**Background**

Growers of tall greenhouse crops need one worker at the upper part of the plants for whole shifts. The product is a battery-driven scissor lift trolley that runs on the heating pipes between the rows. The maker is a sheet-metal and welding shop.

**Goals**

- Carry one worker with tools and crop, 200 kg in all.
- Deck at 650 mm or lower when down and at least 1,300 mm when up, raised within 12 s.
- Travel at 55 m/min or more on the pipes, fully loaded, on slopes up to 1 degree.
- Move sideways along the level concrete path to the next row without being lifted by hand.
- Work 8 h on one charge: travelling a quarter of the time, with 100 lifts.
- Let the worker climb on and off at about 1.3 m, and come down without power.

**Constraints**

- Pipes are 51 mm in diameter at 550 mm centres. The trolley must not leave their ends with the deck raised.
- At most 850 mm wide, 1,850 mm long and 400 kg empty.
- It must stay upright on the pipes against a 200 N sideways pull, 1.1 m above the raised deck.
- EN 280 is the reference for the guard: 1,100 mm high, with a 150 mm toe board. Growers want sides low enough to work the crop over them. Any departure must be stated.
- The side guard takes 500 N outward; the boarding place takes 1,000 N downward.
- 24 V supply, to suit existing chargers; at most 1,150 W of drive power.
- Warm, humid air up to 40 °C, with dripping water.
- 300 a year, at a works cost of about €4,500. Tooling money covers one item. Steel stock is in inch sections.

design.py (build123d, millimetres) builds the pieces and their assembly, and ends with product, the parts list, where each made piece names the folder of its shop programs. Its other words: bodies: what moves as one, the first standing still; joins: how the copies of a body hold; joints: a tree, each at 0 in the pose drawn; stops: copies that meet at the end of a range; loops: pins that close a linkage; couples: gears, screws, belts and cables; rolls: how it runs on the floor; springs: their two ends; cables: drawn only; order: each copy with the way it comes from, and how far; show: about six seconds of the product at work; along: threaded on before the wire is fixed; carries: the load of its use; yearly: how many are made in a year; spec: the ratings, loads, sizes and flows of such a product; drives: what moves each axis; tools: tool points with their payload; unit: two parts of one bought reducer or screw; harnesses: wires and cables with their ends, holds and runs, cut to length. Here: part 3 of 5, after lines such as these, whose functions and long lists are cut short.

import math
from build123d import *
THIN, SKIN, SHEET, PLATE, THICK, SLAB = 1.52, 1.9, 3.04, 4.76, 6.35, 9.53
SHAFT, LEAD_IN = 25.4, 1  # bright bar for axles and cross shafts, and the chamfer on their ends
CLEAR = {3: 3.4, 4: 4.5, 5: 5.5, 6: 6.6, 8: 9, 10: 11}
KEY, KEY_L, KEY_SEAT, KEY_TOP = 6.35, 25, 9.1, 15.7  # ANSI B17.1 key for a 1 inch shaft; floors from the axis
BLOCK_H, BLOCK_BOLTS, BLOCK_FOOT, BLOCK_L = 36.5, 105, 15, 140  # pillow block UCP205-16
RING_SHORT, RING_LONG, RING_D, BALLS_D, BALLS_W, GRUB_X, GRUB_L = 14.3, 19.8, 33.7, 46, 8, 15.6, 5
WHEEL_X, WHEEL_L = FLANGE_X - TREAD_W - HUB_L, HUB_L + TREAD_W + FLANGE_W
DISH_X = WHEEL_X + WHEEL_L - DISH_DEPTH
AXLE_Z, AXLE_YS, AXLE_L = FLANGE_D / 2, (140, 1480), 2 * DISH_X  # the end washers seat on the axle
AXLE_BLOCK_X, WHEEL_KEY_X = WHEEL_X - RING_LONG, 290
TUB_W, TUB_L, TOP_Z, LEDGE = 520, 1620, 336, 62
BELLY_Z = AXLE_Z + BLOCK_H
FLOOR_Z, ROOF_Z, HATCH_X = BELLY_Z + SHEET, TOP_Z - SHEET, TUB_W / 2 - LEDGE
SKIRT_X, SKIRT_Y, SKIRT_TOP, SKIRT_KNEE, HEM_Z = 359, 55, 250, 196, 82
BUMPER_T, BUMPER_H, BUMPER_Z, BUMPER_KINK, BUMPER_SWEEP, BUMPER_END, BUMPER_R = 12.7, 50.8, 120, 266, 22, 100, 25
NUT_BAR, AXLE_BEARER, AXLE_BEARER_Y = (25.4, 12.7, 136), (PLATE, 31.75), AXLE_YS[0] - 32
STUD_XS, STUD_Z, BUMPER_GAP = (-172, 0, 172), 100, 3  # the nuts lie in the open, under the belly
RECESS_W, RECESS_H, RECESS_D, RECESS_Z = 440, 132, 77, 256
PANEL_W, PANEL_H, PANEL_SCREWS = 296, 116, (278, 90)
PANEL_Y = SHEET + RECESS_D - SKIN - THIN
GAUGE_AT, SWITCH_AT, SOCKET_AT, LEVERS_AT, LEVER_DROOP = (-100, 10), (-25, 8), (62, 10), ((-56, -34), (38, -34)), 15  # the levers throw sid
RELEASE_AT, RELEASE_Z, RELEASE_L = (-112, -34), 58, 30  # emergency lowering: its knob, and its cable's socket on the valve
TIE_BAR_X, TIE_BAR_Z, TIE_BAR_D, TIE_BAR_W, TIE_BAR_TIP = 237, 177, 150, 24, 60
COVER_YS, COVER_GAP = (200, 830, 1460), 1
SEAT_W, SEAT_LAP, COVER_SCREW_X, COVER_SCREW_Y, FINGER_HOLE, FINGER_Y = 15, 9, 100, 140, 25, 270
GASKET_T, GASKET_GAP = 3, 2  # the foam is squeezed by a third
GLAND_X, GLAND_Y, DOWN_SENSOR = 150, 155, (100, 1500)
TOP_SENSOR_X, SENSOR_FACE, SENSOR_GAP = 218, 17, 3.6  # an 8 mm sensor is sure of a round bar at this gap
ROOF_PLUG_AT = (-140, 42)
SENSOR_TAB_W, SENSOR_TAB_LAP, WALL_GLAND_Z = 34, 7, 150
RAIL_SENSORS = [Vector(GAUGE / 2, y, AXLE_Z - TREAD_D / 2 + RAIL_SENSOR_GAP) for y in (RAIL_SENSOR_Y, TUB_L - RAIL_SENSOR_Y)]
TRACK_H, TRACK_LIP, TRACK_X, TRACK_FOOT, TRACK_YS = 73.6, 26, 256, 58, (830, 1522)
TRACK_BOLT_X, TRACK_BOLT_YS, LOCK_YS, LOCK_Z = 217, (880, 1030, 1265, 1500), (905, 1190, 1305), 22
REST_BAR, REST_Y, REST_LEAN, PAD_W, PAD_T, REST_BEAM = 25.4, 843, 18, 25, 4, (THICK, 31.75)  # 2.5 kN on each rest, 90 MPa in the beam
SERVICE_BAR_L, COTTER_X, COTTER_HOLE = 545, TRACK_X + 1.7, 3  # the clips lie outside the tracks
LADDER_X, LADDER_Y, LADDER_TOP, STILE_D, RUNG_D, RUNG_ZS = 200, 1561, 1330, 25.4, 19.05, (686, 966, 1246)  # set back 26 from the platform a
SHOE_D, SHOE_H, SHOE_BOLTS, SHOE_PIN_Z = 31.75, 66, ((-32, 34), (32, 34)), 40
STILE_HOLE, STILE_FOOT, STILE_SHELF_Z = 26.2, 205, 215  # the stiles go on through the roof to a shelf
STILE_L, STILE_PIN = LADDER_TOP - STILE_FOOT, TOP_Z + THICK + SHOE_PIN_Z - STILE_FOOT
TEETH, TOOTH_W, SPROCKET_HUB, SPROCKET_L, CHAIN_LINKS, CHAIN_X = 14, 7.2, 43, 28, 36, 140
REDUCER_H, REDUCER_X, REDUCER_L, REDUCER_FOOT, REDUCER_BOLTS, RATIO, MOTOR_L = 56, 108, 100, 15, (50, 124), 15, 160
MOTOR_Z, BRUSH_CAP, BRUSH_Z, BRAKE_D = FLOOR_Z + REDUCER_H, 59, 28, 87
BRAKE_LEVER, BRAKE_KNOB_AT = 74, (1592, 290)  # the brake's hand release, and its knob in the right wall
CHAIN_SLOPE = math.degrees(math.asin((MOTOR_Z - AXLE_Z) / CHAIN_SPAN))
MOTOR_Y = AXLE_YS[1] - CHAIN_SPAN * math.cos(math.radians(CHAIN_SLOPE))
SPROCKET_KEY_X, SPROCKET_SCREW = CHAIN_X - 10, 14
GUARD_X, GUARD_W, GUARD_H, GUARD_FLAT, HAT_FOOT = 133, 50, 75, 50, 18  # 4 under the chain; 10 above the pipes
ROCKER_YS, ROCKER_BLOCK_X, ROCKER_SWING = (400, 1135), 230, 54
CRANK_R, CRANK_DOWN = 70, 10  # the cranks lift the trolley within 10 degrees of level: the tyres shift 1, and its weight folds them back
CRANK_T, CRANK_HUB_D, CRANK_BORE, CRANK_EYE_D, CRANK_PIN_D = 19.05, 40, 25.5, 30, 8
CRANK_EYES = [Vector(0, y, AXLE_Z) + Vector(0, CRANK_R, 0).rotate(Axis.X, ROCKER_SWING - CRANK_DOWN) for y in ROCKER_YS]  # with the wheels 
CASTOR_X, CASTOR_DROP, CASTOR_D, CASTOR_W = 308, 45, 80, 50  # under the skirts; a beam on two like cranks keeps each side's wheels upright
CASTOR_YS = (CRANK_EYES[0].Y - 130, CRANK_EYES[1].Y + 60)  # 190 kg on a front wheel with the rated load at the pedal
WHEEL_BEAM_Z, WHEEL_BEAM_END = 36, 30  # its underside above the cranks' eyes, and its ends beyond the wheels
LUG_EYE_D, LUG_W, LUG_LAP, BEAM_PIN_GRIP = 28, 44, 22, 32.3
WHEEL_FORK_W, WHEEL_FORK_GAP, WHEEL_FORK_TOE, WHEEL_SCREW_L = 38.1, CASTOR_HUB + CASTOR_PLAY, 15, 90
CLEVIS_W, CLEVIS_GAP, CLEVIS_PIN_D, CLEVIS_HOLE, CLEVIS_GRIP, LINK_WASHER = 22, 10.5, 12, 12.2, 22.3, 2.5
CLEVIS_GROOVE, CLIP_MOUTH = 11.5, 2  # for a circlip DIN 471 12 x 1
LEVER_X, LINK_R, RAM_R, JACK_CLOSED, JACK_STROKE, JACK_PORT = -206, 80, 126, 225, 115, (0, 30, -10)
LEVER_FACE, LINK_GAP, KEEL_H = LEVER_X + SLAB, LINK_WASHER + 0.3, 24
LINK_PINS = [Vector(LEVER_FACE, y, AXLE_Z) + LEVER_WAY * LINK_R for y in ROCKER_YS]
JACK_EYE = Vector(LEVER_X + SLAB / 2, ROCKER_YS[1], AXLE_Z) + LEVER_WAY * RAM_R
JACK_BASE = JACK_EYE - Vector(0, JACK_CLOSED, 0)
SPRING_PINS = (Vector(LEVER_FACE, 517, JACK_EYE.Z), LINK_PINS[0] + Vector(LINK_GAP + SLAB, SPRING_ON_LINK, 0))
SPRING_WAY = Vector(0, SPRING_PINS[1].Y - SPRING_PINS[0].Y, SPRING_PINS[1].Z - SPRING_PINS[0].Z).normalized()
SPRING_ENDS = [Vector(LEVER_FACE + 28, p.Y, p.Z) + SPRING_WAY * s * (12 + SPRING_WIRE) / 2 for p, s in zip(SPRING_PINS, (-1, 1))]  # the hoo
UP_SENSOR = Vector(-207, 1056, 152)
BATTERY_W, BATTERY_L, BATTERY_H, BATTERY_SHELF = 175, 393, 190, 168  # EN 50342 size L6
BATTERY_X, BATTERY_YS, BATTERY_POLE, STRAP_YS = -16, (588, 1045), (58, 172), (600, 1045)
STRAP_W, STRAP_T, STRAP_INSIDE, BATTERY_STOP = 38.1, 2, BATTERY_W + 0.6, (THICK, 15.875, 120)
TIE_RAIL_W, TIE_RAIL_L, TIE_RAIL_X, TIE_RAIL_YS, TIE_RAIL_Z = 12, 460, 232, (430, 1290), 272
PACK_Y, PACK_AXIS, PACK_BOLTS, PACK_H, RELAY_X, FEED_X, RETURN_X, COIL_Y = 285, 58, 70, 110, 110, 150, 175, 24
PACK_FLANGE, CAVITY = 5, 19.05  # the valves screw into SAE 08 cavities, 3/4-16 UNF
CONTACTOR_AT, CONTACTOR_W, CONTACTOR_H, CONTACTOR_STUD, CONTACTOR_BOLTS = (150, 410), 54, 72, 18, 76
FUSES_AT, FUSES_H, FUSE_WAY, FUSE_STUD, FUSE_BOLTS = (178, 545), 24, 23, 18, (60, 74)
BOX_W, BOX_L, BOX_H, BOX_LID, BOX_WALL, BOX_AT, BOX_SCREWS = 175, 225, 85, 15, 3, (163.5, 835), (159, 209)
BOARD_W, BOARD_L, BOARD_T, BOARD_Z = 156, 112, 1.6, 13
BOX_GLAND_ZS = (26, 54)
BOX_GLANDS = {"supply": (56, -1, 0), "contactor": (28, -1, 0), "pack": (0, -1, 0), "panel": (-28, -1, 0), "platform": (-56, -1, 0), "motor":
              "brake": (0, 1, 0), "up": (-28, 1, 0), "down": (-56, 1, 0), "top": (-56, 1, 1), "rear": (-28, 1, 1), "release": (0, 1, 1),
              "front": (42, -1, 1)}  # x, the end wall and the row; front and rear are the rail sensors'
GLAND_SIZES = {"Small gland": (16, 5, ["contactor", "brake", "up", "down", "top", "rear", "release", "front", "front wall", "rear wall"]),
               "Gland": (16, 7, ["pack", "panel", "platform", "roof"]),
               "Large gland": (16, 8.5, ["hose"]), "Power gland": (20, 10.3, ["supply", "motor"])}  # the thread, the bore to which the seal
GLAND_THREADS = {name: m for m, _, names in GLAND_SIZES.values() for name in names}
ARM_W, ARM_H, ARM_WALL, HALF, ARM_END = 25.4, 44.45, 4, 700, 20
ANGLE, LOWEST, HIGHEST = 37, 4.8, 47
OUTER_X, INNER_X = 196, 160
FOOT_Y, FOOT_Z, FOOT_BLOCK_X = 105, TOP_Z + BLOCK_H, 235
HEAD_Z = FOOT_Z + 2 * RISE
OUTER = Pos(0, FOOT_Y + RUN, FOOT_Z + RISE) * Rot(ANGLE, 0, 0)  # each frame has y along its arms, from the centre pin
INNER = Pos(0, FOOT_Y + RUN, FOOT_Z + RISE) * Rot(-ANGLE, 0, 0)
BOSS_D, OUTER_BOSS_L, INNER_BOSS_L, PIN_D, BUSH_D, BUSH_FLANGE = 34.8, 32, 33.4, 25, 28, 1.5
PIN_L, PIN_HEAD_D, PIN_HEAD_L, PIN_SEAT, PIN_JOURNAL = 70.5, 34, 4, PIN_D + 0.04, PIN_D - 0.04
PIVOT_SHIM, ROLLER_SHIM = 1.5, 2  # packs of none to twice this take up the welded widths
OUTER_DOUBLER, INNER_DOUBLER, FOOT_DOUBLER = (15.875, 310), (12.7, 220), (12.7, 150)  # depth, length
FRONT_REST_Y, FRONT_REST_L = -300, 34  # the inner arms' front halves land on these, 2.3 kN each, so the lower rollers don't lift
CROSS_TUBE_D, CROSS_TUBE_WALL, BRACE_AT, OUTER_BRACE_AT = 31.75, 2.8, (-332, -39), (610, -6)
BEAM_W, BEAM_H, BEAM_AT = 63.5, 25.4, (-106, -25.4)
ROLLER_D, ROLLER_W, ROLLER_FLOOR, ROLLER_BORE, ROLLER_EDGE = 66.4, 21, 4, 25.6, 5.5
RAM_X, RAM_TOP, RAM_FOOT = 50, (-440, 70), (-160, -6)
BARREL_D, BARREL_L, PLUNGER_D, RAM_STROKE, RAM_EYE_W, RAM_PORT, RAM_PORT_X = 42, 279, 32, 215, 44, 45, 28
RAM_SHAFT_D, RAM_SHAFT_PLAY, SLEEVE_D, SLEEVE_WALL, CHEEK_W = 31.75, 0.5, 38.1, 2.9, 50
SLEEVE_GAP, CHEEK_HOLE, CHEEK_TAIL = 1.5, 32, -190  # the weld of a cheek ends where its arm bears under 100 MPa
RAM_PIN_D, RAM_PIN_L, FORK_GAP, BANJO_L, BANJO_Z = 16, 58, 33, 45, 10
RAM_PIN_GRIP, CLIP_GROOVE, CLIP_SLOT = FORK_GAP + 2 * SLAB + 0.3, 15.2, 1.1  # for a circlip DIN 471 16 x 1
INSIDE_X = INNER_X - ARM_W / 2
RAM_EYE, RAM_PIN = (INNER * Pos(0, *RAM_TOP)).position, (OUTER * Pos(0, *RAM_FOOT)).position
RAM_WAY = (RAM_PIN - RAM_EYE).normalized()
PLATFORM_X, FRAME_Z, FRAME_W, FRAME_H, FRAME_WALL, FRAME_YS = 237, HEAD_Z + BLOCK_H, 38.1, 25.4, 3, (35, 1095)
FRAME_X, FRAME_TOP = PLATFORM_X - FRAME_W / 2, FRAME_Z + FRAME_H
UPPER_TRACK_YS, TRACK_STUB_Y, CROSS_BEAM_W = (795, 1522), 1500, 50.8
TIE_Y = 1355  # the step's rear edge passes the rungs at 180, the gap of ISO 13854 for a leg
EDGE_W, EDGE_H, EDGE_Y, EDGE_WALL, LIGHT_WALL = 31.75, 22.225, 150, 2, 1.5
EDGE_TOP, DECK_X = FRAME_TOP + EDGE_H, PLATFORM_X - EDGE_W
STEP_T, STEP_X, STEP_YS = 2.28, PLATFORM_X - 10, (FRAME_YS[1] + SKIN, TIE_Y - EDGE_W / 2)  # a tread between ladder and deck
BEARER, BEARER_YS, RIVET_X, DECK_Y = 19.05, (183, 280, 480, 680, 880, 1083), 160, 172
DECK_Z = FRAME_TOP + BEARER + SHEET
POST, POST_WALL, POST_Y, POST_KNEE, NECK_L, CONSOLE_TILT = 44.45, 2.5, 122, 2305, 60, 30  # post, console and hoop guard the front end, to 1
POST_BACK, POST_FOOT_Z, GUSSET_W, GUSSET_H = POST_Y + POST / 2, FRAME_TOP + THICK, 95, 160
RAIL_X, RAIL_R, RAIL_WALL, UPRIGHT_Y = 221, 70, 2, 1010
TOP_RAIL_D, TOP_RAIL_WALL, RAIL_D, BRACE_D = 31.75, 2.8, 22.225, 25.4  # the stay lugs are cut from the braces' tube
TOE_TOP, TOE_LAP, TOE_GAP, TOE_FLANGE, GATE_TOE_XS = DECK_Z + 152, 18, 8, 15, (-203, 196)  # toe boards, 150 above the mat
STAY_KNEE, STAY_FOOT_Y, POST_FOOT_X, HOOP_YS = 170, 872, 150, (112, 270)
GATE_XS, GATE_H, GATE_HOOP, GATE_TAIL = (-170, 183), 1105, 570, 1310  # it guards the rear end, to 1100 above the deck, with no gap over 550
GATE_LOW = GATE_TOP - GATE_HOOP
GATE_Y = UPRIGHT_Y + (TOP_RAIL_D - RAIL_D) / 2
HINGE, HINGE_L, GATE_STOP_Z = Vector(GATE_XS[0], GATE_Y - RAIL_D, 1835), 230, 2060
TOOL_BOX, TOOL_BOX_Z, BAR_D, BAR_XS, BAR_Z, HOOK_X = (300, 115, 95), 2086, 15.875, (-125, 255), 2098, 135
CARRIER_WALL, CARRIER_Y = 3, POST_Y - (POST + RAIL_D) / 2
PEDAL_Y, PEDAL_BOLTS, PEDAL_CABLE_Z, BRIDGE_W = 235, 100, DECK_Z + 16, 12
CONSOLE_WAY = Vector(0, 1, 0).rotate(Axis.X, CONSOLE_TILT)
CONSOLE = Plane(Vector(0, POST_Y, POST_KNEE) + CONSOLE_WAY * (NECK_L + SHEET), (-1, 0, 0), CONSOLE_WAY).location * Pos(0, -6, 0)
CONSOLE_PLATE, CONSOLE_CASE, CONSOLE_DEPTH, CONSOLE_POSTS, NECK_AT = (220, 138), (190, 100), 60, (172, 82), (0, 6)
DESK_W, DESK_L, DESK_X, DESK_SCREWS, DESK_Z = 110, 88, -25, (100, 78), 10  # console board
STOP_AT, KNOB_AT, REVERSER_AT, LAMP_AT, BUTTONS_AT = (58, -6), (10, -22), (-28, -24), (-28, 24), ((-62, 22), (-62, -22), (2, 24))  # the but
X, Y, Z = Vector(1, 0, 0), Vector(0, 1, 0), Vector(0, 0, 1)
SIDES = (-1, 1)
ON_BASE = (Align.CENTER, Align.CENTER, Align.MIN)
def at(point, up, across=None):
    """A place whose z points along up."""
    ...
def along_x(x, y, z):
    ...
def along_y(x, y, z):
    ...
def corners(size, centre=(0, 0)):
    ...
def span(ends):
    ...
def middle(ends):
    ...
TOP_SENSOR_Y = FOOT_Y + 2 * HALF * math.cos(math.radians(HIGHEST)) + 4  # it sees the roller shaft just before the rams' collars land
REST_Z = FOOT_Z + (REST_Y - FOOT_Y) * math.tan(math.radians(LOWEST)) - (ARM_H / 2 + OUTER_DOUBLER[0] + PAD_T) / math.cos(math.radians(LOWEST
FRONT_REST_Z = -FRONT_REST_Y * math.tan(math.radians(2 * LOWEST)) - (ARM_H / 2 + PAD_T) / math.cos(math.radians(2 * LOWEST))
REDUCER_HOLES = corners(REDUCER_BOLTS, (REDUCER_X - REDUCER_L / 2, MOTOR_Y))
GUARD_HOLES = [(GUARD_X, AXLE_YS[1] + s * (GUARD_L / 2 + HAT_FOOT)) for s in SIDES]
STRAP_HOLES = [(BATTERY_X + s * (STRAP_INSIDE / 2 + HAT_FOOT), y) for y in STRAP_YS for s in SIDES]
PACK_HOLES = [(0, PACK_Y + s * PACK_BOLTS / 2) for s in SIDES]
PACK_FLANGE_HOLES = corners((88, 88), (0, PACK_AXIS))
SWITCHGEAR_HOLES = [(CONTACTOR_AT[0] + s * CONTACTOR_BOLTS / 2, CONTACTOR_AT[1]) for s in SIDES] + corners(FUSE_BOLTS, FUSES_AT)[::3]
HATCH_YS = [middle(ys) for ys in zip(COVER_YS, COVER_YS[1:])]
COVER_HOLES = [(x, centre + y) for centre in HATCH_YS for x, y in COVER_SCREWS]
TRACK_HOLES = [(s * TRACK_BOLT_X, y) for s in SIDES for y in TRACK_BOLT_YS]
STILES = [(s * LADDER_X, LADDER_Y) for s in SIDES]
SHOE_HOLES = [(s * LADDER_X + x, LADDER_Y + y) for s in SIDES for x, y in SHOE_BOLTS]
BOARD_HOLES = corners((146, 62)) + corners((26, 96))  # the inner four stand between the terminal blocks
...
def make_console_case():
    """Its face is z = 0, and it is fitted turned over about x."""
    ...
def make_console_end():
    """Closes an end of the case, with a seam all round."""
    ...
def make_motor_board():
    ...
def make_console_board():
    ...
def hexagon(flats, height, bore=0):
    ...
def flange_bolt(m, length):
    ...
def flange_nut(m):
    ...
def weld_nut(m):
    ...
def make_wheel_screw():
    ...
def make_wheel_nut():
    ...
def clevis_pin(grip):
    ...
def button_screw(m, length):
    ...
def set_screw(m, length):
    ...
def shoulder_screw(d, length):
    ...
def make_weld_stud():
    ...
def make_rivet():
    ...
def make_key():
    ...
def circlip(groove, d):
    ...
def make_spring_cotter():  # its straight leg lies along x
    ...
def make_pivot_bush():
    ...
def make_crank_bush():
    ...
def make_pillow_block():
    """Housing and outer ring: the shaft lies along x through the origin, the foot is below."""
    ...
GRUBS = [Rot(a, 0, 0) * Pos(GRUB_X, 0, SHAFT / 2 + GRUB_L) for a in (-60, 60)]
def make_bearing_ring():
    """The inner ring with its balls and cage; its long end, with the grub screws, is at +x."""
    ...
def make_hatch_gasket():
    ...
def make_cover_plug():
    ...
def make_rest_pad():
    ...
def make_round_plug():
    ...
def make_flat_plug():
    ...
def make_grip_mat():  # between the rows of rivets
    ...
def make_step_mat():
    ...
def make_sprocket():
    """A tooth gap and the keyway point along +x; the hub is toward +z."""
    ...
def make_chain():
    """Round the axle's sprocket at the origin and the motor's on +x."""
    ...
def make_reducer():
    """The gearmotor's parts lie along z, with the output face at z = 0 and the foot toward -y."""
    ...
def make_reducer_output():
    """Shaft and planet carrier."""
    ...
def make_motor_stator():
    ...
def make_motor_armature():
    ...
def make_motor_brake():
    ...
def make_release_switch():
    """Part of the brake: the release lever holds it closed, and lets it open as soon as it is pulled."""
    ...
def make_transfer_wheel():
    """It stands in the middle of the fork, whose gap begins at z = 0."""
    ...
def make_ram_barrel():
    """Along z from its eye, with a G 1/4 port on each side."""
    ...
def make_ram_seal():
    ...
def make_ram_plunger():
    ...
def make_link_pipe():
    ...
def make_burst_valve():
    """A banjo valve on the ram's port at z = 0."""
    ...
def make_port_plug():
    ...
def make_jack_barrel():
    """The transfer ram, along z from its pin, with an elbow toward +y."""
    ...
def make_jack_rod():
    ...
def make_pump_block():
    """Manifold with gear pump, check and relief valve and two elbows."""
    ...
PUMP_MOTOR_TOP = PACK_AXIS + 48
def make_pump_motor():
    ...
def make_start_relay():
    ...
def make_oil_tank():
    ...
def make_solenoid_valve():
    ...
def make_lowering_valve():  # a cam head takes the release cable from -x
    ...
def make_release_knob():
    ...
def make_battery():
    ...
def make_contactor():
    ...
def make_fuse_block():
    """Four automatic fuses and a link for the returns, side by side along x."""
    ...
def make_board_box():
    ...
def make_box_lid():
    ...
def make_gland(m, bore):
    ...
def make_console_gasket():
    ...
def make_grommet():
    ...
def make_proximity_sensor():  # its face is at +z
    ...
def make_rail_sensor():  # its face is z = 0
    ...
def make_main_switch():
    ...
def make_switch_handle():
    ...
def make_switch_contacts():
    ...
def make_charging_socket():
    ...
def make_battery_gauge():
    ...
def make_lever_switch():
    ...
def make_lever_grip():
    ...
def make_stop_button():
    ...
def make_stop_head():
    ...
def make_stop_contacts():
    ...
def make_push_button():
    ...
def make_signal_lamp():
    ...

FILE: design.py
def make_potentiometer():
    return turned((0, 22), (3, 22), (3, 7), (6, 7), (6, -THIN), (12, -THIN), (12, -THIN - 13), (0, -THIN - 13))


def make_speed_knob():
    return turned((3, 8), (15, 8), (15, 11), (12, 13), (11, 26), (0, 26), (0, 22), (3, 22))


def make_pedal_base():
    """Its cable leaves toward -y."""
    with BuildPart() as base:
        add(plate([(-60, -15), (60, -15), (60, 15), (40, 25), (40, 119), (-40, 119), (-40, 25), (-60, 15)], 4, [(CLEAR[6], [(x, 0) for x, _ in PEDAL_HOLES])], 4))
        Box(72, 30, 28, align=ON_BASE)
        with Locations(along_x(0, 0, 20)):
            Cylinder(3, 80)
    return base.part


def make_pedal_treadle():
    with BuildPart() as treadle:
        with BuildSketch(Plane.YZ):
            Polygon((-15, 28), (15, 28), (116, 20), (116, 12), (119, 12), (119, 23), (15, 31), (-15, 31), align=None)
        extrude(amount=40, both=True)
        with Locations(*[(s * 38.2, 0, 21) for s in SIDES]):
            Box(3.6, 30, 16)
        with Locations(along_x(0, 0, 20)):
            Cylinder(3.05, 80, mode=Mode.SUBTRACT)
    return treadle.part


# ---- Where the sub-assemblies stand ----

def pair(frame, x, hanging=False, outward=True):
    """The two pillow blocks of a shaft, left and right."""
    return [Pos(s * x, *frame) * Rot(180 * hanging, 0, 180 * ((s > 0) != outward)) for s in SIDES]


def outward(x, y, z):
    return [at((s * x, y, z), X * s, Z) for s in SIDES]


def on_floor(points, above=0):
    return [Pos(x, y, FLOOR_Z + above) for x, y in points]


def under(points, z):
    return [at((x, y, z), -Z) for x, y in points]


def on_face(face, *points):
    return [face * Pos(*p) for p in points]


def behind(face, *points, wall=THIN):
    return [face * Pos(*p, -wall) * Rot(180, 0, 0) for p in points]


BLOCKS = [*[p for y in AXLE_YS for p in pair((y, AXLE_Z), AXLE_BLOCK_X, True)],
          *[p for y in ROCKER_YS for p in pair((y, AXLE_Z), ROCKER_BLOCK_X, True)],
          *pair((FOOT_Y, FOOT_Z), FOOT_BLOCK_X), *pair((FOOT_Y, HEAD_Z), FRAME_X, True)]
BLOCK_WALLS = [SHEET] * 10 + [FRAME_WALL] * 2
ENDS = [Location(), Pos(0, TUB_L, 0) * Rot(0, 0, 180)]
ROCKERS = [Pos(0, y, AXLE_Z) * Rot(ROCKER_SWING, 0, 0) for y in ROCKER_YS]
LEVER = Rot(-ROCKER_SWING / 2, 0, 0) * along_x(LEVER_X, 0, 0)
CRANKS = [r * Rot(-CRANK_DOWN, 0, 0) * along_x(s * CASTOR_X, 0, 0) for r in ROCKERS for s in SIDES]
WHEEL_BEAMS = [Pos(s * CASTOR_X, middle(CASTOR_YS), CRANK_EYES[0].Z + WHEEL_BEAM_Z + EDGE_W / 2) for s in SIDES]
BEAM_EYES = [eye + X * s * CASTOR_X for s in SIDES for eye in CRANK_EYES]  # the left beam's, then the right one's
BEAM_PINS = [along_x(*eye - X * (EDGE_H / 2 + PLATE)) for eye in BEAM_EYES]
FORKS = [Pos(s * CASTOR_X, y, CRANK_EYES[0].Z - CASTOR_DROP) * Rot(0, 0, 90 * k) for s in SIDES for y, k in zip(CASTOR_YS, SIDES)]  # the nuts face away from the cranks
CASTORS = [p * along_x(-WHEEL_FORK_GAP / 2, 0, 0) for p in FORKS]
CLEVIS_PINS = [along_x(*p - X * (SLAB + 0.1)) for p in LINK_PINS] + [along_x(*p - X * CLEVIS_W / 2) for p in (JACK_BASE, JACK_EYE)]
JACK = at(JACK_BASE, Y, -X)
GEARMOTOR = along_x(REDUCER_X, MOTOR_Y, MOTOR_Z)
MESH = (CHAIN_SLOPE + 180 / TEETH) % (360 / TEETH) - 180 / TEETH  # both shafts stand so that the rollers lie in the gaps
CHAIN_SHAFTS = [Pos(0, AXLE_YS[1], AXLE_Z) * Rot(-MESH, 0, 0), Pos(0, MOTOR_Y, MOTOR_Z) * Rot(-MESH, 0, 0)]
AXLES = [Pos(0, AXLE_YS[0], AXLE_Z), CHAIN_SHAFTS[0]]
SHAFT_ENDS = [*[a * p for a in AXLES for p in outward(DISH_X, 0, 0)],
              *[OUTER * at((s * (OUTER_X + OUTER_BOSS_L / 2 - PIN_L), 0, 0), X * -s) for s in SIDES],
              *[INNER * p for p in outward(INSIDE_X + RAM_SHAFT_PLAY / 2, *RAM_TOP)]]
ARMS = [frame * Pos(s * x, 0, 0) for frame, x in ((OUTER, OUTER_X), (INNER, INNER_X)) for s in SIDES]
ROLLERS = [frame * at((s * roller_face(x), HALF, 0), X * -s) for frame, x in ((OUTER, PLATFORM_X), (INNER, TRACK_X)) for s in SIDES]
RAMS = at(RAM_EYE, RAM_WAY)
RAM_PORTS = [RAMS * p for p in outward(RAM_X + RAM_PORT_X, 0, RAM_PORT)]
FORK_X = RAM_X + FORK_GAP / 2 + SLAB
PACK, BOX = Pos(0, PACK_Y, FLOOR_Z), Pos(*BOX_AT, FLOOR_Z)
PANEL, DESK = along_y(0, PANEL_Y, RECESS_Z), CONSOLE * Pos(0, 0, CONSOLE_DEPTH + THIN)
GLANDS = {**{name: BOX * at((x, end * BOX_L / 2, BOX_GLAND_ZS[row]), Y * end, Z) for name, (x, end, row) in BOX_GLANDS.items()},
          **dict(zip(("roof", "hose"), under([(s * GLAND_X, GLAND_Y) for s in SIDES], ROOF_Z))),
          **{name: at((TUB_W / 2 - SHEET, p.Y, WALL_GLAND_Z), -X) for name, p in zip(("front wall", "rear wall"), RAIL_SENSORS)}}
GLAND_NUTS = {m: [behind(p, (0, 0), wall=BOX_WALL if name in BOX_GLANDS else SHEET)[0] for name, p in GLANDS.items() if GLAND_THREADS[name] == m] for m in (16, 20)}
SENSOR_SEATS = [Pos(*DOWN_SENSOR, TOP_Z), at(UP_SENSOR, Y, Z), at((-TOP_SENSOR_X, TOP_SENSOR_Y, TOP_Z), Z, Y)]
SENSORS = [*SENSOR_SEATS[:2], SENSOR_SEATS[2] * Pos(0, 0, BLOCK_H - SHAFT / 2 - SENSOR_GAP - SENSOR_FACE)]
BRAKE_KNOB = along_x(TUB_W / 2, *BRAKE_KNOB_AT)
COVERS = [Pos(0, y, ROOF_Z + GASKET_GAP) * Rot(0, 0, a) for y, a in zip(HATCH_YS, (0, 180))]
RESTS = [Pos(s * OUTER_X, REST_Y, REST_Z) for s in SIDES]
FRONT_RESTS = [OUTER * Pos(s * (OUTER_X - ARM_W / 2 - FRONT_REST_L), FRONT_REST_Y, FRONT_REST_Z) * Rot(-2 * LOWEST, 0, 90 - 90 * s) for s in SIDES]  # their tips
TRACK_STUBS = [Pos(s * (PLATFORM_X - TRACK_LIP / 2), TRACK_STUB_Y, FRAME_Z + EDGE_H / 2) for s in SIDES]
SHOES = [Pos(s * LADDER_X, LADDER_Y, TOP_Z) for s in SIDES]
TOWARD_UPRIGHT = math.degrees(math.atan2(UPRIGHT_FROM_HINGE.Y, UPRIGHT_FROM_HINGE.X))

# The gate's closing spring sits on the upper hinge screw
COIL_R, COIL_WIRE, COIL_L = 8.75, 3.5, 70  # 1.5 N m with the gate shut


def spring_leg(target, d, turn, z):
    """From the coil, along a tangent, to just past the tube of diameter d that it touches."""
    angle = math.atan2(target.Y, target.X) - turn * math.acos((COIL_R - (d + COIL_WIRE) / 2) / target.length)
    root, way = Vector(COIL_R * math.cos(angle), COIL_R * math.sin(angle), z), Vector(-math.sin(angle), math.cos(angle)) * turn
    return root, root + way * (way.dot(target) + 8)


COIL_AT = HINGE + Z * (HINGE_L + 0.5 + THICK)
COIL_LEGS = [spring_leg(UPRIGHT_FROM_HINGE, TOP_RAIL_D, -1, COIL_WIRE), spring_leg(Y * RAIL_D, RAIL_D, 1, COIL_L - COIL_WIRE)]


def make_gate_spring():
    with BuildPart() as spring:
        add(ring(2 * COIL_R - COIL_WIRE - 0.2, 2 * COIL_R + COIL_WIRE + 0.2, COIL_L))  # close coils
        for root, tip in COIL_LEGS:
            with Locations(Plane(root, Z, tip - root)):
                Cylinder(COIL_WIRE / 2, (tip - root).length, align=ON_BASE)
    return spring.part


def copies(piece, places):
    return [place * piece for place in places]


def glands(m, bore, names):
    return copies(make_gland(m, bore), [GLANDS[name] for name in names])


if __name__ == "__main__":
    assembly = Compound(children=[
        Pos(0, 0, BELLY_Z) * make_tub(),  # Tub-1
        along_y(0, SHEET, 0) * make_front_plate(),  # Front plate-1
        along_y(0, TUB_L, 0) * make_rear_plate(),  # Rear plate-1
        along_y(0, SHEET + RECESS_D, RECESS_Z) * make_recess(),  # Recess-1
        Pos(0, 0, ROOF_Z) * make_front_top(),  # Front top-1
        Pos(0, 0, ROOF_Z) * make_rear_top(),  # Rear top-1
        Pos(0, 0, ROOF_Z - SHEET) * make_hatch_frame(),  # Hatch frame-1
        along_x(0, COVER_YS[1], ROOF_Z - SHEET - REST_BEAM[1] / 2) * make_rest_beam(),  # Rest beam-1
        Pos(0, 0, ROOF_Z) * make_hatch_gasket(),  # Hatch gasket-1
        *copies(make_cover(), COVERS),  # Cover
        *copies(make_cover_plug(), [p * Pos(0, FINGER_Y, SHEET) for p in COVERS] + [Pos(*ROOF_PLUG_AT, TOP_Z)]),  # Cover plug
        *copies(button_screw(5, 10), [Pos(x, y, TOP_Z + GASKET_GAP) for x, y in COVER_HOLES]),  # Cover screw

        *copies(make_skirt(), [end * Pos(TUB_W / 2, TUB_L / 2, HEM_Z) for end in ENDS]),  # Skirt
        *copies(make_skirt_cap(), [end * along_y(TUB_W / 2, y, HEM_Z) for end in ENDS for y in (SKIRT_Y, TUB_L - SKIRT_Y + SHEET)]),  # Skirt cap
        *copies(make_bumper(), [end * Pos(0, -BUMPER_T / 2, BUMPER_Z) for end in ENDS]),  # Bumper
        *copies(make_weld_stud(), [end * at((x, 0, STUD_Z), Y) for end in ENDS for x in STUD_XS]),  # Bumper stud
        *copies(flange_nut(8), [end * at((x, SHEET, STUD_Z), Y) for end in ENDS for x in STUD_XS]),  # Bumper nut
        *copies(make_tie_bar(), [at((s * TIE_BAR_X, SHEET, TIE_BAR_Z), Y, X * s) for s in SIDES]),  # Tie bar
        *copies(make_tie_rail(), [p * Rot(0, 0, 90) * Rot(180, 0, 0) for y in TIE_RAIL_YS for p in outward(TUB_W / 2 - SHEET, y, TIE_RAIL_Z)]),  # Tie rail
        *copies(make_battery_stop(), [along_x(BATTERY_X, y + s * (BATTERY_L + THICK + 0.6) / 2, FLOOR_Z + BATTERY_STOP[1] / 2)
                                      for y in BATTERY_YS for s in SIDES]),  # Battery stop
        *copies(button_screw(8, 16), [along_y(s * TIE_BAR_X, 0, TIE_BAR_Z) for s in SIDES]),  # Front screw
        *copies(weld_nut(8), [at((s * TIE_BAR_X, SHEET + SKIN, TIE_BAR_Z), Y) for s in SIDES]),  # Front nut
        Pos(-TRACK_X, middle(TRACK_YS), TOP_Z) * make_left_track(),  # Left track-1
        Pos(TRACK_X, middle(TRACK_YS), TOP_Z) * make_right_track(),  # Right track-1
        *copies(button_screw(8, 16), [Pos(x, y, TOP_Z + SHEET) for x, y in TRACK_HOLES]),  # Track screw
        *copies(weld_nut(8), under(TRACK_HOLES, ROOF_Z)),  # Track nut
        RESTS[0] * Rot(0, REST_LEAN, 0) * make_left_rest(),  # Left rest-1
        RESTS[1] * Rot(0, -REST_LEAN, 0) * make_right_rest(),  # Right rest-1
        *copies(make_rest_pad(), [p * Rot(LOWEST, 0, 0) for p in RESTS] + [p * Pos(PAD_W / 2, 0, 0) for p in FRONT_RESTS]),  # Rest pad
        along_x(0, LOCK_YS[0], TOP_Z + LOCK_Z) * make_service_bar(),  # Service bar-1
        *copies(make_spring_cotter(), [along_x(s * COTTER_X, LOCK_YS[0], TOP_Z + LOCK_Z) for s in SIDES]),  # Spring cotter
        *copies(make_stile_shelf(), [at((s * LADDER_X, LADDER_Y, STILE_SHELF_Z - s * PLATE / 2), Z * s, X * s) for s in SIDES]),  # Stile shelf
        *copies(make_shoe_plate(), SHOES),  # Shoe plate
        *copies(make_shoe_socket(), [p * Pos(0, 0, THICK + SHOE_H / 2) for p in SHOES]),  # Shoe socket
        *copies(flange_bolt(8, 20), [Pos(x, y, TOP_Z + THICK) for x, y in SHOE_HOLES]),  # Shoe bolt
        *copies(weld_nut(8), under(SHOE_HOLES, ROOF_Z)),  # Shoe nut
        *copies(make_ladder_stile(), [Pos(*p, STILE_FOOT + STILE_L / 2) for p in STILES]),  # Ladder stile
        *copies(make_ladder_rung(), [along_x(0, LADDER_Y, z) for z in RUNG_ZS]),  # Ladder rung
        *copies(make_round_plug(), [Pos(*p, LADDER_TOP) for p in STILES]),  # Stile plug
        *copies(flange_bolt(6, 40), outward(LADDER_X + SHOE_D / 2, LADDER_Y, TOP_Z + THICK + SHOE_PIN_Z)),  # Ladder bolt
        *copies(flange_nut(6), [p * Rot(180, 0, 0) for p in outward(LADDER_X - SHOE_D / 2, LADDER_Y, TOP_Z + THICK + SHOE_PIN_Z)]),  # Ladder nut

        *copies(make_pillow_block(), BLOCKS),  # Pillow block
        *copies(make_bearing_ring(), BLOCKS),  # Bearing ring
        *copies(set_screw(6, GRUB_L), [p * grub for p in BLOCKS for grub in GRUBS]),  # Grub screw
        *copies(make_nut_plate(), [p * along_y(0, 0, -BLOCK_H - wall - NUT_BAR[1] / 2) for p, wall in zip(BLOCKS, BLOCK_WALLS)]),  # Nut plate
        *copies(make_axle_bearer(), [end * along_x(0, AXLE_BEARER_Y, FLOOR_Z + NUT_BAR[1] + AXLE_BEARER[1] / 2) for end in ENDS]),  # Axle bearer
        *copies(flange_bolt(10, 30), [p * Pos(0, s * BLOCK_BOLTS / 2, BLOCK_FOOT - BLOCK_H) for p in BLOCKS for s in SIDES]),  # Block bolt
        AXLES[0] * make_front_axle(),  # Front axle-1
        AXLES[1] * make_drive_axle(),  # Drive axle-1
        *copies(make_rail_wheel(), [a * p for a in AXLES for p in outward(WHEEL_X, 0, 0)]),  # Rail wheel
        *copies(make_key(), [a * Pos(s * WHEEL_KEY_X, 0, 0) for a in AXLES for s in SIDES] + [p * Pos(SPROCKET_KEY_X, 0, 0) for p in CHAIN_SHAFTS]),  # Key
        *copies(make_end_washer(), SHAFT_ENDS),  # End washer
        *copies(flange_bolt(10, 30), [p * Pos(0, 0, PLATE) for p in SHAFT_ENDS]),  # End bolt
        *copies(make_sprocket(), [p * at((CHAIN_X, 0, 0), -X, Z) for p in CHAIN_SHAFTS]),  # Sprocket
        *copies(set_screw(6, 6), [p * Pos(CHAIN_X - SPROCKET_SCREW, 0, KEY_SEAT + KEY + 6) for p in CHAIN_SHAFTS]),  # Sprocket screw
        along_x(CHAIN_X, AXLE_YS[1], AXLE_Z) * Rot(0, 180, CHAIN_SLOPE) * make_chain(),  # Chain-1
        at((GUARD_X, AXLE_YS[1], BELLY_Z), -Z, Y) * make_chain_guard(),  # Chain guard-1
        *copies(make_guard_cheek(), [along_x(GUARD_X + (s * (GUARD_W + SKIN) - SKIN) / 2, AXLE_YS[1], BELLY_Z) for s in SIDES]),  # Guard cheek
        *copies(flange_bolt(6, 12), under(GUARD_HOLES, BELLY_Z - SKIN)),  # Guard bolt
        *copies(weld_nut(6), on_floor(GUARD_HOLES)),  # Guard nut
        GEARMOTOR * make_reducer(),  # Reducer-1
        CHAIN_SHAFTS[1] * at((REDUCER_X, 0, 0), X, Z) * make_reducer_output(),  # Reducer output-1
        GEARMOTOR * make_motor_stator(),  # Motor stator-1
        GEARMOTOR * make_motor_armature(),  # Motor armature-1
        GEARMOTOR * make_motor_brake(),  # Motor brake-1
        GEARMOTOR * make_release_switch(),  # Release switch-1
        BRAKE_KNOB * make_release_knob(),  # Brake knob-1
        *copies(flange_bolt(8, 16), under(REDUCER_HOLES, BELLY_Z)),  # Reducer bolt

        *copies(make_rocker_shaft(), [r * Rot(-CRANK_DOWN, 0, 0) * along_x(0, 0, 0) for r in ROCKERS]),  # Rocker shaft
        ROCKERS[0] * LEVER * make_short_lever(),  # Short lever-1
        ROCKERS[1] * LEVER * make_long_lever(),  # Long lever-1
        *copies(make_wheel_crank(), CRANKS),  # Wheel crank
        *copies(ring(5, CRANK_PIN_D, CRANK_HUB_D, 0.6), [p * along_y(0, CRANK_HUB_D / 2, 0) for p in CRANKS]),  # Crank pin
        *copies(make_crank_bush(), [p * at((CRANK_R, 0, s * CRANK_T / 2), Z * s) for p in CRANKS for s in SIDES]),  # Crank bush
        *copies(make_wheel_beam(), [p * along_y(0, 0, 0) for p in WHEEL_BEAMS]),  # Wheel beam
        *copies(make_flat_plug(), [p * at(Y * s * (span(CASTOR_YS) / 2 + WHEEL_BEAM_END), Y * s, Z) for p in WHEEL_BEAMS for s in SIDES]),  # Beam plug
        *copies(make_beam_lug(), [along_x(*eye + X * (s * (EDGE_H + PLATE) - PLATE) / 2) for eye in BEAM_EYES for s in SIDES]),  # Beam lug
        *copies(clevis_pin(BEAM_PIN_GRIP), BEAM_PINS),  # Beam pin
        *copies(circlip(CLEVIS_GROOVE, 15.7), [p * Pos(0, 0, BEAM_PIN_GRIP + 0.05) for p in BEAM_PINS]),  # Beam clip
        *copies(make_wheel_fork(), FORKS),  # Wheel fork
        *copies(make_transfer_wheel(), CASTORS),  # Transfer wheel
        *copies(make_wheel_screw(), [behind(p, (0, 0), wall=THICK)[0] for p in CASTORS]),  # Wheel screw
        *copies(make_wheel_nut(), [p * Pos(0, 0, WHEEL_FORK_GAP + THICK) for p in CASTORS]),  # Wheel nut
        along_x(*LINK_PINS[0] + X * LINK_GAP) * make_rocker_link(),  # Rocker link-1
        *copies(ring(13, 24, LINK_WASHER), [along_x(*p + X * 0.1) for p in LINK_PINS]),  # Link washer
        *copies(clevis_pin(CLEVIS_GRIP), CLEVIS_PINS),  # Clevis pin
        *copies(circlip(CLEVIS_GROOVE, 15.7), [p * Pos(0, 0, CLEVIS_GRIP + 0.05) for p in CLEVIS_PINS]),  # Clevis clip
        along_x(*JACK_BASE - X * SLAB / 2) * make_anchor(),  # Anchor-1
        along_x(*SPRING_PINS[1]) * shoulder_screw(12, 30),  # Eye screw-1
        along_x(*SPRING_PINS[0]) * shoulder_screw(12, 45),  # Anchor screw-1
        JACK * make_jack_barrel(),  # Jack barrel-1
        JACK * make_jack_rod(),  # Jack rod-1
        at(SPRING_ENDS[0], SPRING_WAY, X.cross(SPRING_WAY)) * make_return_spring(),  # Return spring-1
        along_y(*UP_SENSOR) * make_sensor_bracket(),  # Sensor bracket-1

        *copies(make_arm(), [a * along_y(0, 0, 0) for a in ARMS]),  # Arm
        *copies(make_arm_cap(), [a * at(Y * s * (HALF + ARM_END), Y * s) for a in ARMS for s in SIDES]),  # Arm cap
        *copies(make_outer_doubler(), [a * along_y(0, 0, -(ARM_H + OUTER_DOUBLER[0]) / 2) for a in ARMS[:2]]),  # Outer doubler
        *copies(make_foot_doubler(), [a * along_y(0, FOOT_DOUBLER[1] / 2 - HALF, (ARM_H + FOOT_DOUBLER[0]) / 2) for a in ARMS[:2]]),  # Foot doubler
        *copies(make_inner_doubler(), [a * along_y(0, 0, (ARM_H + INNER_DOUBLER[0]) / 2) for a in ARMS[2:]]),  # Inner doubler
        *copies(make_front_rest(), [p * along_x(FRONT_REST_L / 2, 0, -REST_BAR / 2) for p in FRONT_RESTS]),  # Front rest
        *copies(make_outer_boss(), [a * along_x(-OUTER_BOSS_L / 2, 0, 0) for a in ARMS[:2]]),  # Outer boss
        *copies(make_inner_boss(), [a * along_x(-INNER_BOSS_L / 2, 0, 0) for a in ARMS[2:]]),  # Inner boss
        *copies(make_pivot_bush(), [a * p for a in ARMS[2:] for p in outward(INNER_BOSS_L / 2, 0, 0)]),  # Pivot bush
        *copies(ring(PIN_D + 0.1, 35, PIVOT_SHIM), [OUTER * p for p in outward(OUTER_X - OUTER_BOSS_L / 2 - PIVOT_SHIM, 0, 0)]),  # Pivot shim
        *copies(make_centre_pin(), [OUTER * at((s * (OUTER_X + OUTER_BOSS_L / 2), 0, 0), X * -s) for s in SIDES]),  # Centre pin
        OUTER * along_x(0, -HALF, 0) * make_foot_shaft(),  # Foot shaft-1
        OUTER * along_x(0, HALF, 0) * make_upper_roller_shaft(),  # Upper roller shaft-1
        INNER * along_x(0, -HALF, 0) * make_head_shaft(),  # Head shaft-1
        INNER * along_x(0, HALF, 0) * make_lower_roller_shaft(),  # Lower roller shaft-1
        *copies(make_cross_tube(), [INNER * along_x(0, s * HALF, 0) for s in SIDES]),  # Cross tube
        INNER * along_x(0, *BRACE_AT) * make_inner_brace(),  # Inner brace-1
        OUTER * along_x(0, *OUTER_BRACE_AT) * make_outer_brace(),  # Outer brace-1
        *copies(make_roller(), ROLLERS),  # Roller
        *copies(ring(18, 25, ROLLER_SHIM), [p * Pos(0, 0, ROLLER_FLOOR) for p in ROLLERS]),  # Roller shim
        OUTER * along_x(0, *BEAM_AT) * make_ram_beam(),  # Ram beam-1
        *copies(make_ram_fork(), [OUTER * along_x(s * RAM_X + (k * (FORK_GAP + SLAB) - SLAB) / 2, *RAM_FOOT) for s in SIDES for k in SIDES]),  # Ram fork
        *copies(make_ram_pin(), [OUTER * at((s * FORK_X, *RAM_FOOT), X * -s) for s in SIDES]),  # Ram pin
        *copies(circlip(CLIP_GROOVE, 20), [OUTER * at((s * (2 * RAM_X - FORK_X - 0.35), *RAM_FOOT), X * -s) for s in SIDES]),  # Circlip
        *copies(make_ram_cheek(), [INNER * along_x(x, *RAM_TOP) for x in (-INSIDE_X, INSIDE_X - SLAB)]),  # Ram cheek
        INNER * along_x(0, *RAM_TOP) * make_ram_shaft(),  # Ram shaft-1
        *copies(make_side_sleeve(), [INNER * along_x(s * (INSIDE_X - SLAB + RAM_X + RAM_EYE_W / 2 + SLEEVE_GAP) / 2, *RAM_TOP) for s in SIDES]),  # Side sleeve
        INNER * along_x(0, *RAM_TOP) * make_middle_sleeve(),  # Middle sleeve-1
        *copies(make_ram_barrel(), [RAMS * Pos(s * RAM_X, 0, 0) for s in SIDES]),  # Ram barrel
        *copies(make_ram_seal(), [RAMS * Pos(s * RAM_X, 0, 0) for s in SIDES]),  # Ram seal
        *copies(make_ram_plunger(), [at(RAM_PIN + X * s * RAM_X, RAM_WAY) for s in SIDES]),  # Ram plunger
        RAMS * along_x(0, 0, RAM_PORT) * make_link_pipe(),  # Link pipe-1
        RAM_PORTS[1] * make_burst_valve(),  # Burst valve-1
        RAM_PORTS[0] * make_port_plug(),  # Port plug-1

        *copies(make_side_beam(), [along_y(s * FRAME_X, middle(FRAME_YS), FRAME_Z + FRAME_H / 2) for s in SIDES]),  # Side beam
        *copies(make_beam_cap(), [along_y(s * FRAME_X, y, FRAME_Z + FRAME_H / 2) for y in (FRAME_YS[0], FRAME_YS[1] + SKIN) for s in SIDES]),  # Beam cap
        *copies(make_cross_beam(), [along_x(0, POST_Y + s * (POST + CROSS_BEAM_W) / 2, FRAME_Z + FRAME_H / 2) for s in SIDES]),  # Cross beam
        *copies(make_upper_track(), [at((s * PLATFORM_X, middle(UPPER_TRACK_YS), FRAME_Z - TRACK_H), Z, X * s) for s in SIDES]),  # Upper track
        along_x(0, TIE_Y, FRAME_Z + EDGE_H / 2) * make_track_tie(),  # Track tie-1
        *copies(make_track_stub(), [p * along_x(0, 0, 0) for p in TRACK_STUBS]),  # Track stub
        *copies(make_flat_plug(), [p * at(X * s * TRACK_LIP / 2, X * s) for p in TRACK_STUBS for s in SIDES]),  # Stub plug
        Pos(0, 0, FRAME_Z) * make_step(),  # Step-1
        Pos(0, 0, FRAME_Z + STEP_T) * make_step_mat(),  # Step mat-1
        *copies(make_deck_edge(), [along_y(s * (DECK_X + EDGE_W / 2), (EDGE_Y + FRAME_YS[1]) / 2, FRAME_TOP + EDGE_H / 2) for s in SIDES]),  # Deck edge
        *copies(make_flat_plug(), [at((s * STEP_X, TIE_Y, FRAME_Z + EDGE_H / 2), X * s) for s in SIDES]
                + [at((s * (DECK_X + EDGE_W / 2), y, FRAME_TOP + EDGE_H / 2), way) for y, way in ((EDGE_Y, -Y), (FRAME_YS[1], Y)) for s in SIDES]),  # Flat plug
        *copies(make_deck_bearer(), [along_x(0, y, FRAME_TOP + BEARER / 2) for y in BEARER_YS]),  # Deck bearer
        Pos(0, 0, DECK_Z - SHEET) * make_deck(),  # Deck-1
        Pos(0, 0, DECK_Z) * make_grip_mat(),  # Grip mat-1
        *copies(make_rivet(), [Pos(x, y, DECK_Z) for x, y in RIVET_HOLES]),  # Rivet
        Pos(0, POST_Y, FRAME_Z) * make_post(),  # Post-1
        at(Vector(0, POST_Y, POST_KNEE) + CONSOLE_WAY * NECK_L, -CONSOLE_WAY, -X) * make_neck(),  # Neck-1
        Pos(0, POST_Y, FRAME_TOP) * make_post_foot(),  # Post foot-1
        Pos(0, POST_Y, FRAME_Z - SHEET) * make_tie_bridge(),  # Tie bridge-1
        *copies(make_gusset(), [at((s * POST / 2, POST_Y + s * PLATE / 2, POST_FOOT_Z), Y * -s, X * s) for s in SIDES]),  # Gusset
        Pos(0, 0, EDGE_TOP) * make_top_rail(),  # Top rail-1
        Pos(0, 0, EDGE_TOP) * make_mid_rail(),  # Mid rail-1
        *copies(make_stay_lug(), outward(RAIL_X, STAY_FOOT_Y, EDGE_TOP + STAY_LUG.Z)),  # Stay lug
        *copies(make_round_plug(), [p * Rot(a, 0, 0) * Pos(0, 0, 14) for a in (0, 180) for p in outward(RAIL_X, STAY_FOOT_Y, EDGE_TOP + STAY_LUG.Z)]),  # Lug plug
        *copies(make_side_toe_plate(), [along_x(x, 0, EDGE_TOP) for x in (-PLATFORM_X - SKIN, PLATFORM_X)]),  # Side toe plate
        *copies(make_front_toe_plate(), [at((s * POST / 2, POST_Y + (PLATE + SKIN + s * SKIN) / 2, POST_FOOT_Z), Y * -s, X * s) for s in SIDES]),  # Front toe plate
        Pos(0, 0, EDGE_TOP) * make_front_hoop(),  # Front hoop-1
        Pos(0, GATE_Y, GATE_TAIL) * make_gate(),  # Gate-1
        along_x(-GATE_BAR_L / 2, GATE_Y, GATE_LOW) * make_gate_bar(),  # Gate bar-1
        Pos(middle(GATE_TOE_XS), GATE_Y + RAIL_D / 2, DECK_Z + TOE_GAP) * make_gate_toe_plate(),  # Gate toe plate-1
        Pos(HINGE + Z * HINGE_L / 2) * make_hinge_barrel(),  # Hinge barrel-1
        *copies(make_hinge_lug(), [Pos(HINGE + Z * z) * Rot(0, 0, TOWARD_UPRIGHT) for z in (-THICK - 0.1, HINGE_L + 0.5)]),  # Hinge lug
        at(HINGE, -Z) * shoulder_screw(10, 10),  # Lower hinge screw-1
        Pos(HINGE + Z * HINGE_L) * shoulder_screw(10, 80),  # Upper hinge screw-1
        Pos(COIL_AT) * make_gate_spring(),  # Gate spring-1
        along_y(RAIL_X, UPRIGHT_Y + TOP_RAIL_D / 2 + PLATE, GATE_STOP_Z) * make_gate_stop(),  # Gate stop-1
        Pos(0, POST_BACK + TOOL_BOX[1] / 2, TOOL_BOX_Z) * make_tool_box(),  # Tool box-1
        along_x(0, CARRIER_Y, BAR_Z) * make_carrier_sleeve(),  # Carrier sleeve-1
        along_x(middle(BAR_XS), CARRIER_Y, BAR_Z) * make_carrier_bar(),  # Carrier bar-1
        along_y(HOOK_X, CARRIER_Y + PLATE / 2, BAR_Z + BAR_D / 2) * make_carrier_hook(),  # Carrier hook-1
        Pos(0, PEDAL_Y, DECK_Z) * make_pedal_base(),  # Pedal base-1
        Pos(0, PEDAL_Y, DECK_Z) * make_pedal_treadle(),  # Pedal treadle-1
        *copies(flange_bolt(6, 16), [Pos(x, y, DECK_Z + 4) for x, y in PEDAL_HOLES]),  # Pedal bolt
        *copies(flange_nut(6), under(PEDAL_HOLES, DECK_Z - SHEET)),  # Pedal nut
        at((0, POST_BACK, PEDAL_CABLE_Z), Y) * make_grommet(),  # Grommet-1

        CONSOLE * Pos(0, 0, -SHEET) * make_console_plate(),  # Console plate-1
        CONSOLE * make_console_gasket(),  # Console gasket-1
        DESK * Rot(180, 0, 0) * make_console_case(),  # Console case-1

        *copies(make_console_end(), [DESK * along_x(x, 0, 0) for x in (-CONSOLE_CASE[0] / 2, CONSOLE_CASE[0] / 2 - THIN)]),  # Console end
        *copies(hexagon(7, CONSOLE_DEPTH, 4), on_face(CONSOLE, *corners(CONSOLE_POSTS))),  # Case standoff
        *copies(button_screw(4, 10), behind(CONSOLE, *corners(CONSOLE_POSTS), wall=SHEET) + on_face(DESK, *corners(CONSOLE_POSTS))),  # Case screw
        CONSOLE * Pos(DESK_X, 0, DESK_Z) * make_console_board(),  # Console board-1
        *copies(hexagon(5.5, DESK_Z, 3), on_face(CONSOLE, *corners(DESK_SCREWS, (DESK_X, 0)))),  # Board standoff
        *copies(button_screw(3, 6), behind(CONSOLE, *corners(DESK_SCREWS, (DESK_X, 0)), wall=SHEET)
                + on_face(CONSOLE * Pos(DESK_X, 0, DESK_Z + BOARD_T), *corners(DESK_SCREWS))
                + on_face(BOX * Pos(0, 0, BOARD_Z + BOARD_T), *BOARD_HOLES)),  # Board screw
        DESK * Pos(*STOP_AT) * make_stop_button(),  # Stop button-1
        DESK * Pos(*STOP_AT) * make_stop_head(),  # Stop head-1
        DESK * Pos(*STOP_AT) * make_stop_contacts(),  # Stop contacts-1
        *copies(make_push_button(), on_face(DESK, *BUTTONS_AT)),  # Push button
        DESK * Pos(*LAMP_AT) * make_signal_lamp(),  # Signal lamp-1
        DESK * Pos(*KNOB_AT) * make_potentiometer(),  # Potentiometer-1
        DESK * Pos(*KNOB_AT) * make_speed_knob(),  # Speed knob-1
        *copies(hexagon(19, 3, 16), behind(DESK, *BUTTONS_AT, LAMP_AT)),  # Button nut

        PANEL * Pos(0, 0, -THIN) * make_panel(),  # Panel-1
        *copies(button_screw(4, 10), on_face(PANEL, *corners(PANEL_SCREWS))),  # Panel screw
        *copies(weld_nut(4), behind(PANEL, *corners(PANEL_SCREWS), wall=THIN + SKIN)),  # Panel nut
        PANEL * Pos(*SWITCH_AT) * make_main_switch(),  # Main switch-1
        PANEL * Pos(*SWITCH_AT) * make_switch_handle(),  # Switch handle-1
        PANEL * Pos(*SWITCH_AT) * make_switch_contacts(),  # Switch contacts-1
        PANEL * Pos(*SOCKET_AT) * make_charging_socket(),  # Charging socket-1
        PANEL * Pos(*GAUGE_AT) * make_battery_gauge(),  # Battery gauge-1
        *copies(ring(22, 29, 6), behind(PANEL, SOCKET_AT, GAUGE_AT)),  # Fixing ring
        *copies(make_lever_switch(), on_face(PANEL, *LEVERS_AT)),  # Lever switch
        DESK * Pos(*REVERSER_AT) * make_lever_switch(),  # Direction switch-1
        PANEL * Pos(*RELEASE_AT) * make_release_knob(),  # Release knob-1
        *copies(make_lever_grip(), [p * Pos(0, 0, 6) * Rot(LEVER_DROOP, 0, 0) for p in on_face(PANEL, *LEVERS_AT)]),  # Lever grip
        *copies(hexagon(15, 3, 12), on_face(PANEL, *LEVERS_AT) + on_face(DESK, REVERSER_AT, KNOB_AT) + behind(PANEL, RELEASE_AT)
                + behind(BRAKE_KNOB, (0, 0), wall=SHEET)),  # Switch nut

        *copies(make_battery(), on_floor([(BATTERY_X, y) for y in BATTERY_YS])),  # Battery
        *copies(make_battery_strap(), on_floor([(BATTERY_X, y) for y in STRAP_YS])),  # Battery strap
        *copies(flange_bolt(6, 12), on_floor(STRAP_HOLES, STRAP_T)),  # Strap bolt
        *copies(weld_nut(6), under(STRAP_HOLES, BELLY_Z)),  # Strap nut
        PACK * make_pump_block(),  # Pump block-1
        PACK * make_pump_motor(),  # Pump motor-1
        PACK * make_oil_tank(),  # Oil tank-1
        PACK * Pos(RELAY_X, 0, PUMP_MOTOR_TOP) * make_start_relay(),  # Start relay-1
        PACK * Pos(0, -COIL_Y, PACK_H) * make_lowering_valve(),  # Lowering valve-1
        PACK * Pos(0, COIL_Y, PACK_H) * make_solenoid_valve(),  # Selector valve-1
        *copies(button_screw(6, 16), [PACK * p for y, z in PACK_FLANGE_HOLES for p in outward(35 + PACK_FLANGE, y, z)]),  # Flange screw
        *copies(flange_bolt(8, 16), under(PACK_HOLES, BELLY_Z)),  # Pack bolt
        Pos(*CONTACTOR_AT, FLOOR_Z) * make_contactor(),  # Contactor-1
        Pos(*FUSES_AT, FLOOR_Z) * make_fuse_block(),  # Fuse block-1
        *copies(flange_bolt(6, 16), on_floor(SWITCHGEAR_HOLES, 4)),  # Switchgear bolt
        *copies(weld_nut(6), under(SWITCHGEAR_HOLES, BELLY_Z)),  # Switchgear nut
        BOX * make_board_box(),  # Board box-1
        BOX * Pos(0, 0, BOX_H + BOX_LID) * Rot(180, 0, 0) * make_box_lid(),  # Box lid-1
        *copies(button_screw(4, 10), under(corners(BOX_SCREWS, BOX_AT), BELLY_Z)),  # Box screw
        *copies(button_screw(4, 25), on_floor(corners(BOX_SCREWS, BOX_AT), BOX_H + BOX_LID)),  # Lid screw
        BOX * Pos(0, 0, BOARD_Z) * make_motor_board(),  # Motor board-1
        *glands(*GLAND_SIZES["Small gland"]),  # Small gland
        *glands(*GLAND_SIZES["Gland"]),  # Gland
        *glands(*GLAND_SIZES["Large gland"]),  # Large gland
        *glands(*GLAND_SIZES["Power gland"]),  # Power gland
        *copies(hexagon(22, 5, 16), GLAND_NUTS[16]),  # Gland nut
        *copies(hexagon(26, 5, 20), GLAND_NUTS[20]),  # Power gland nut
        *copies(make_proximity_sensor(), SENSORS),  # Proximity sensor
        *copies(hexagon(17, 4, 12), [p * Pos(0, 0, z) for p in SENSOR_SEATS for z in (-SHEET - 4, 0)]),  # Sensor nut
        *copies(make_sensor_tab(), [Pos(p.X, p.Y, HEM_Z - SHEET) * Rot(0, 0, a) for p, a in zip(RAIL_SENSORS, (0, 180))]),  # Sensor tab
        *copies(make_rail_sensor(), [Pos(p) for p in RAIL_SENSORS]),  # Rail sensor
        *copies(hexagon(24, 4, 18), [at((p.X, p.Y, HEM_Z + z), Z, Y) for p in RAIL_SENSORS for z in (-SHEET - 4, 0)]),  # Rail sensor nut
    ])
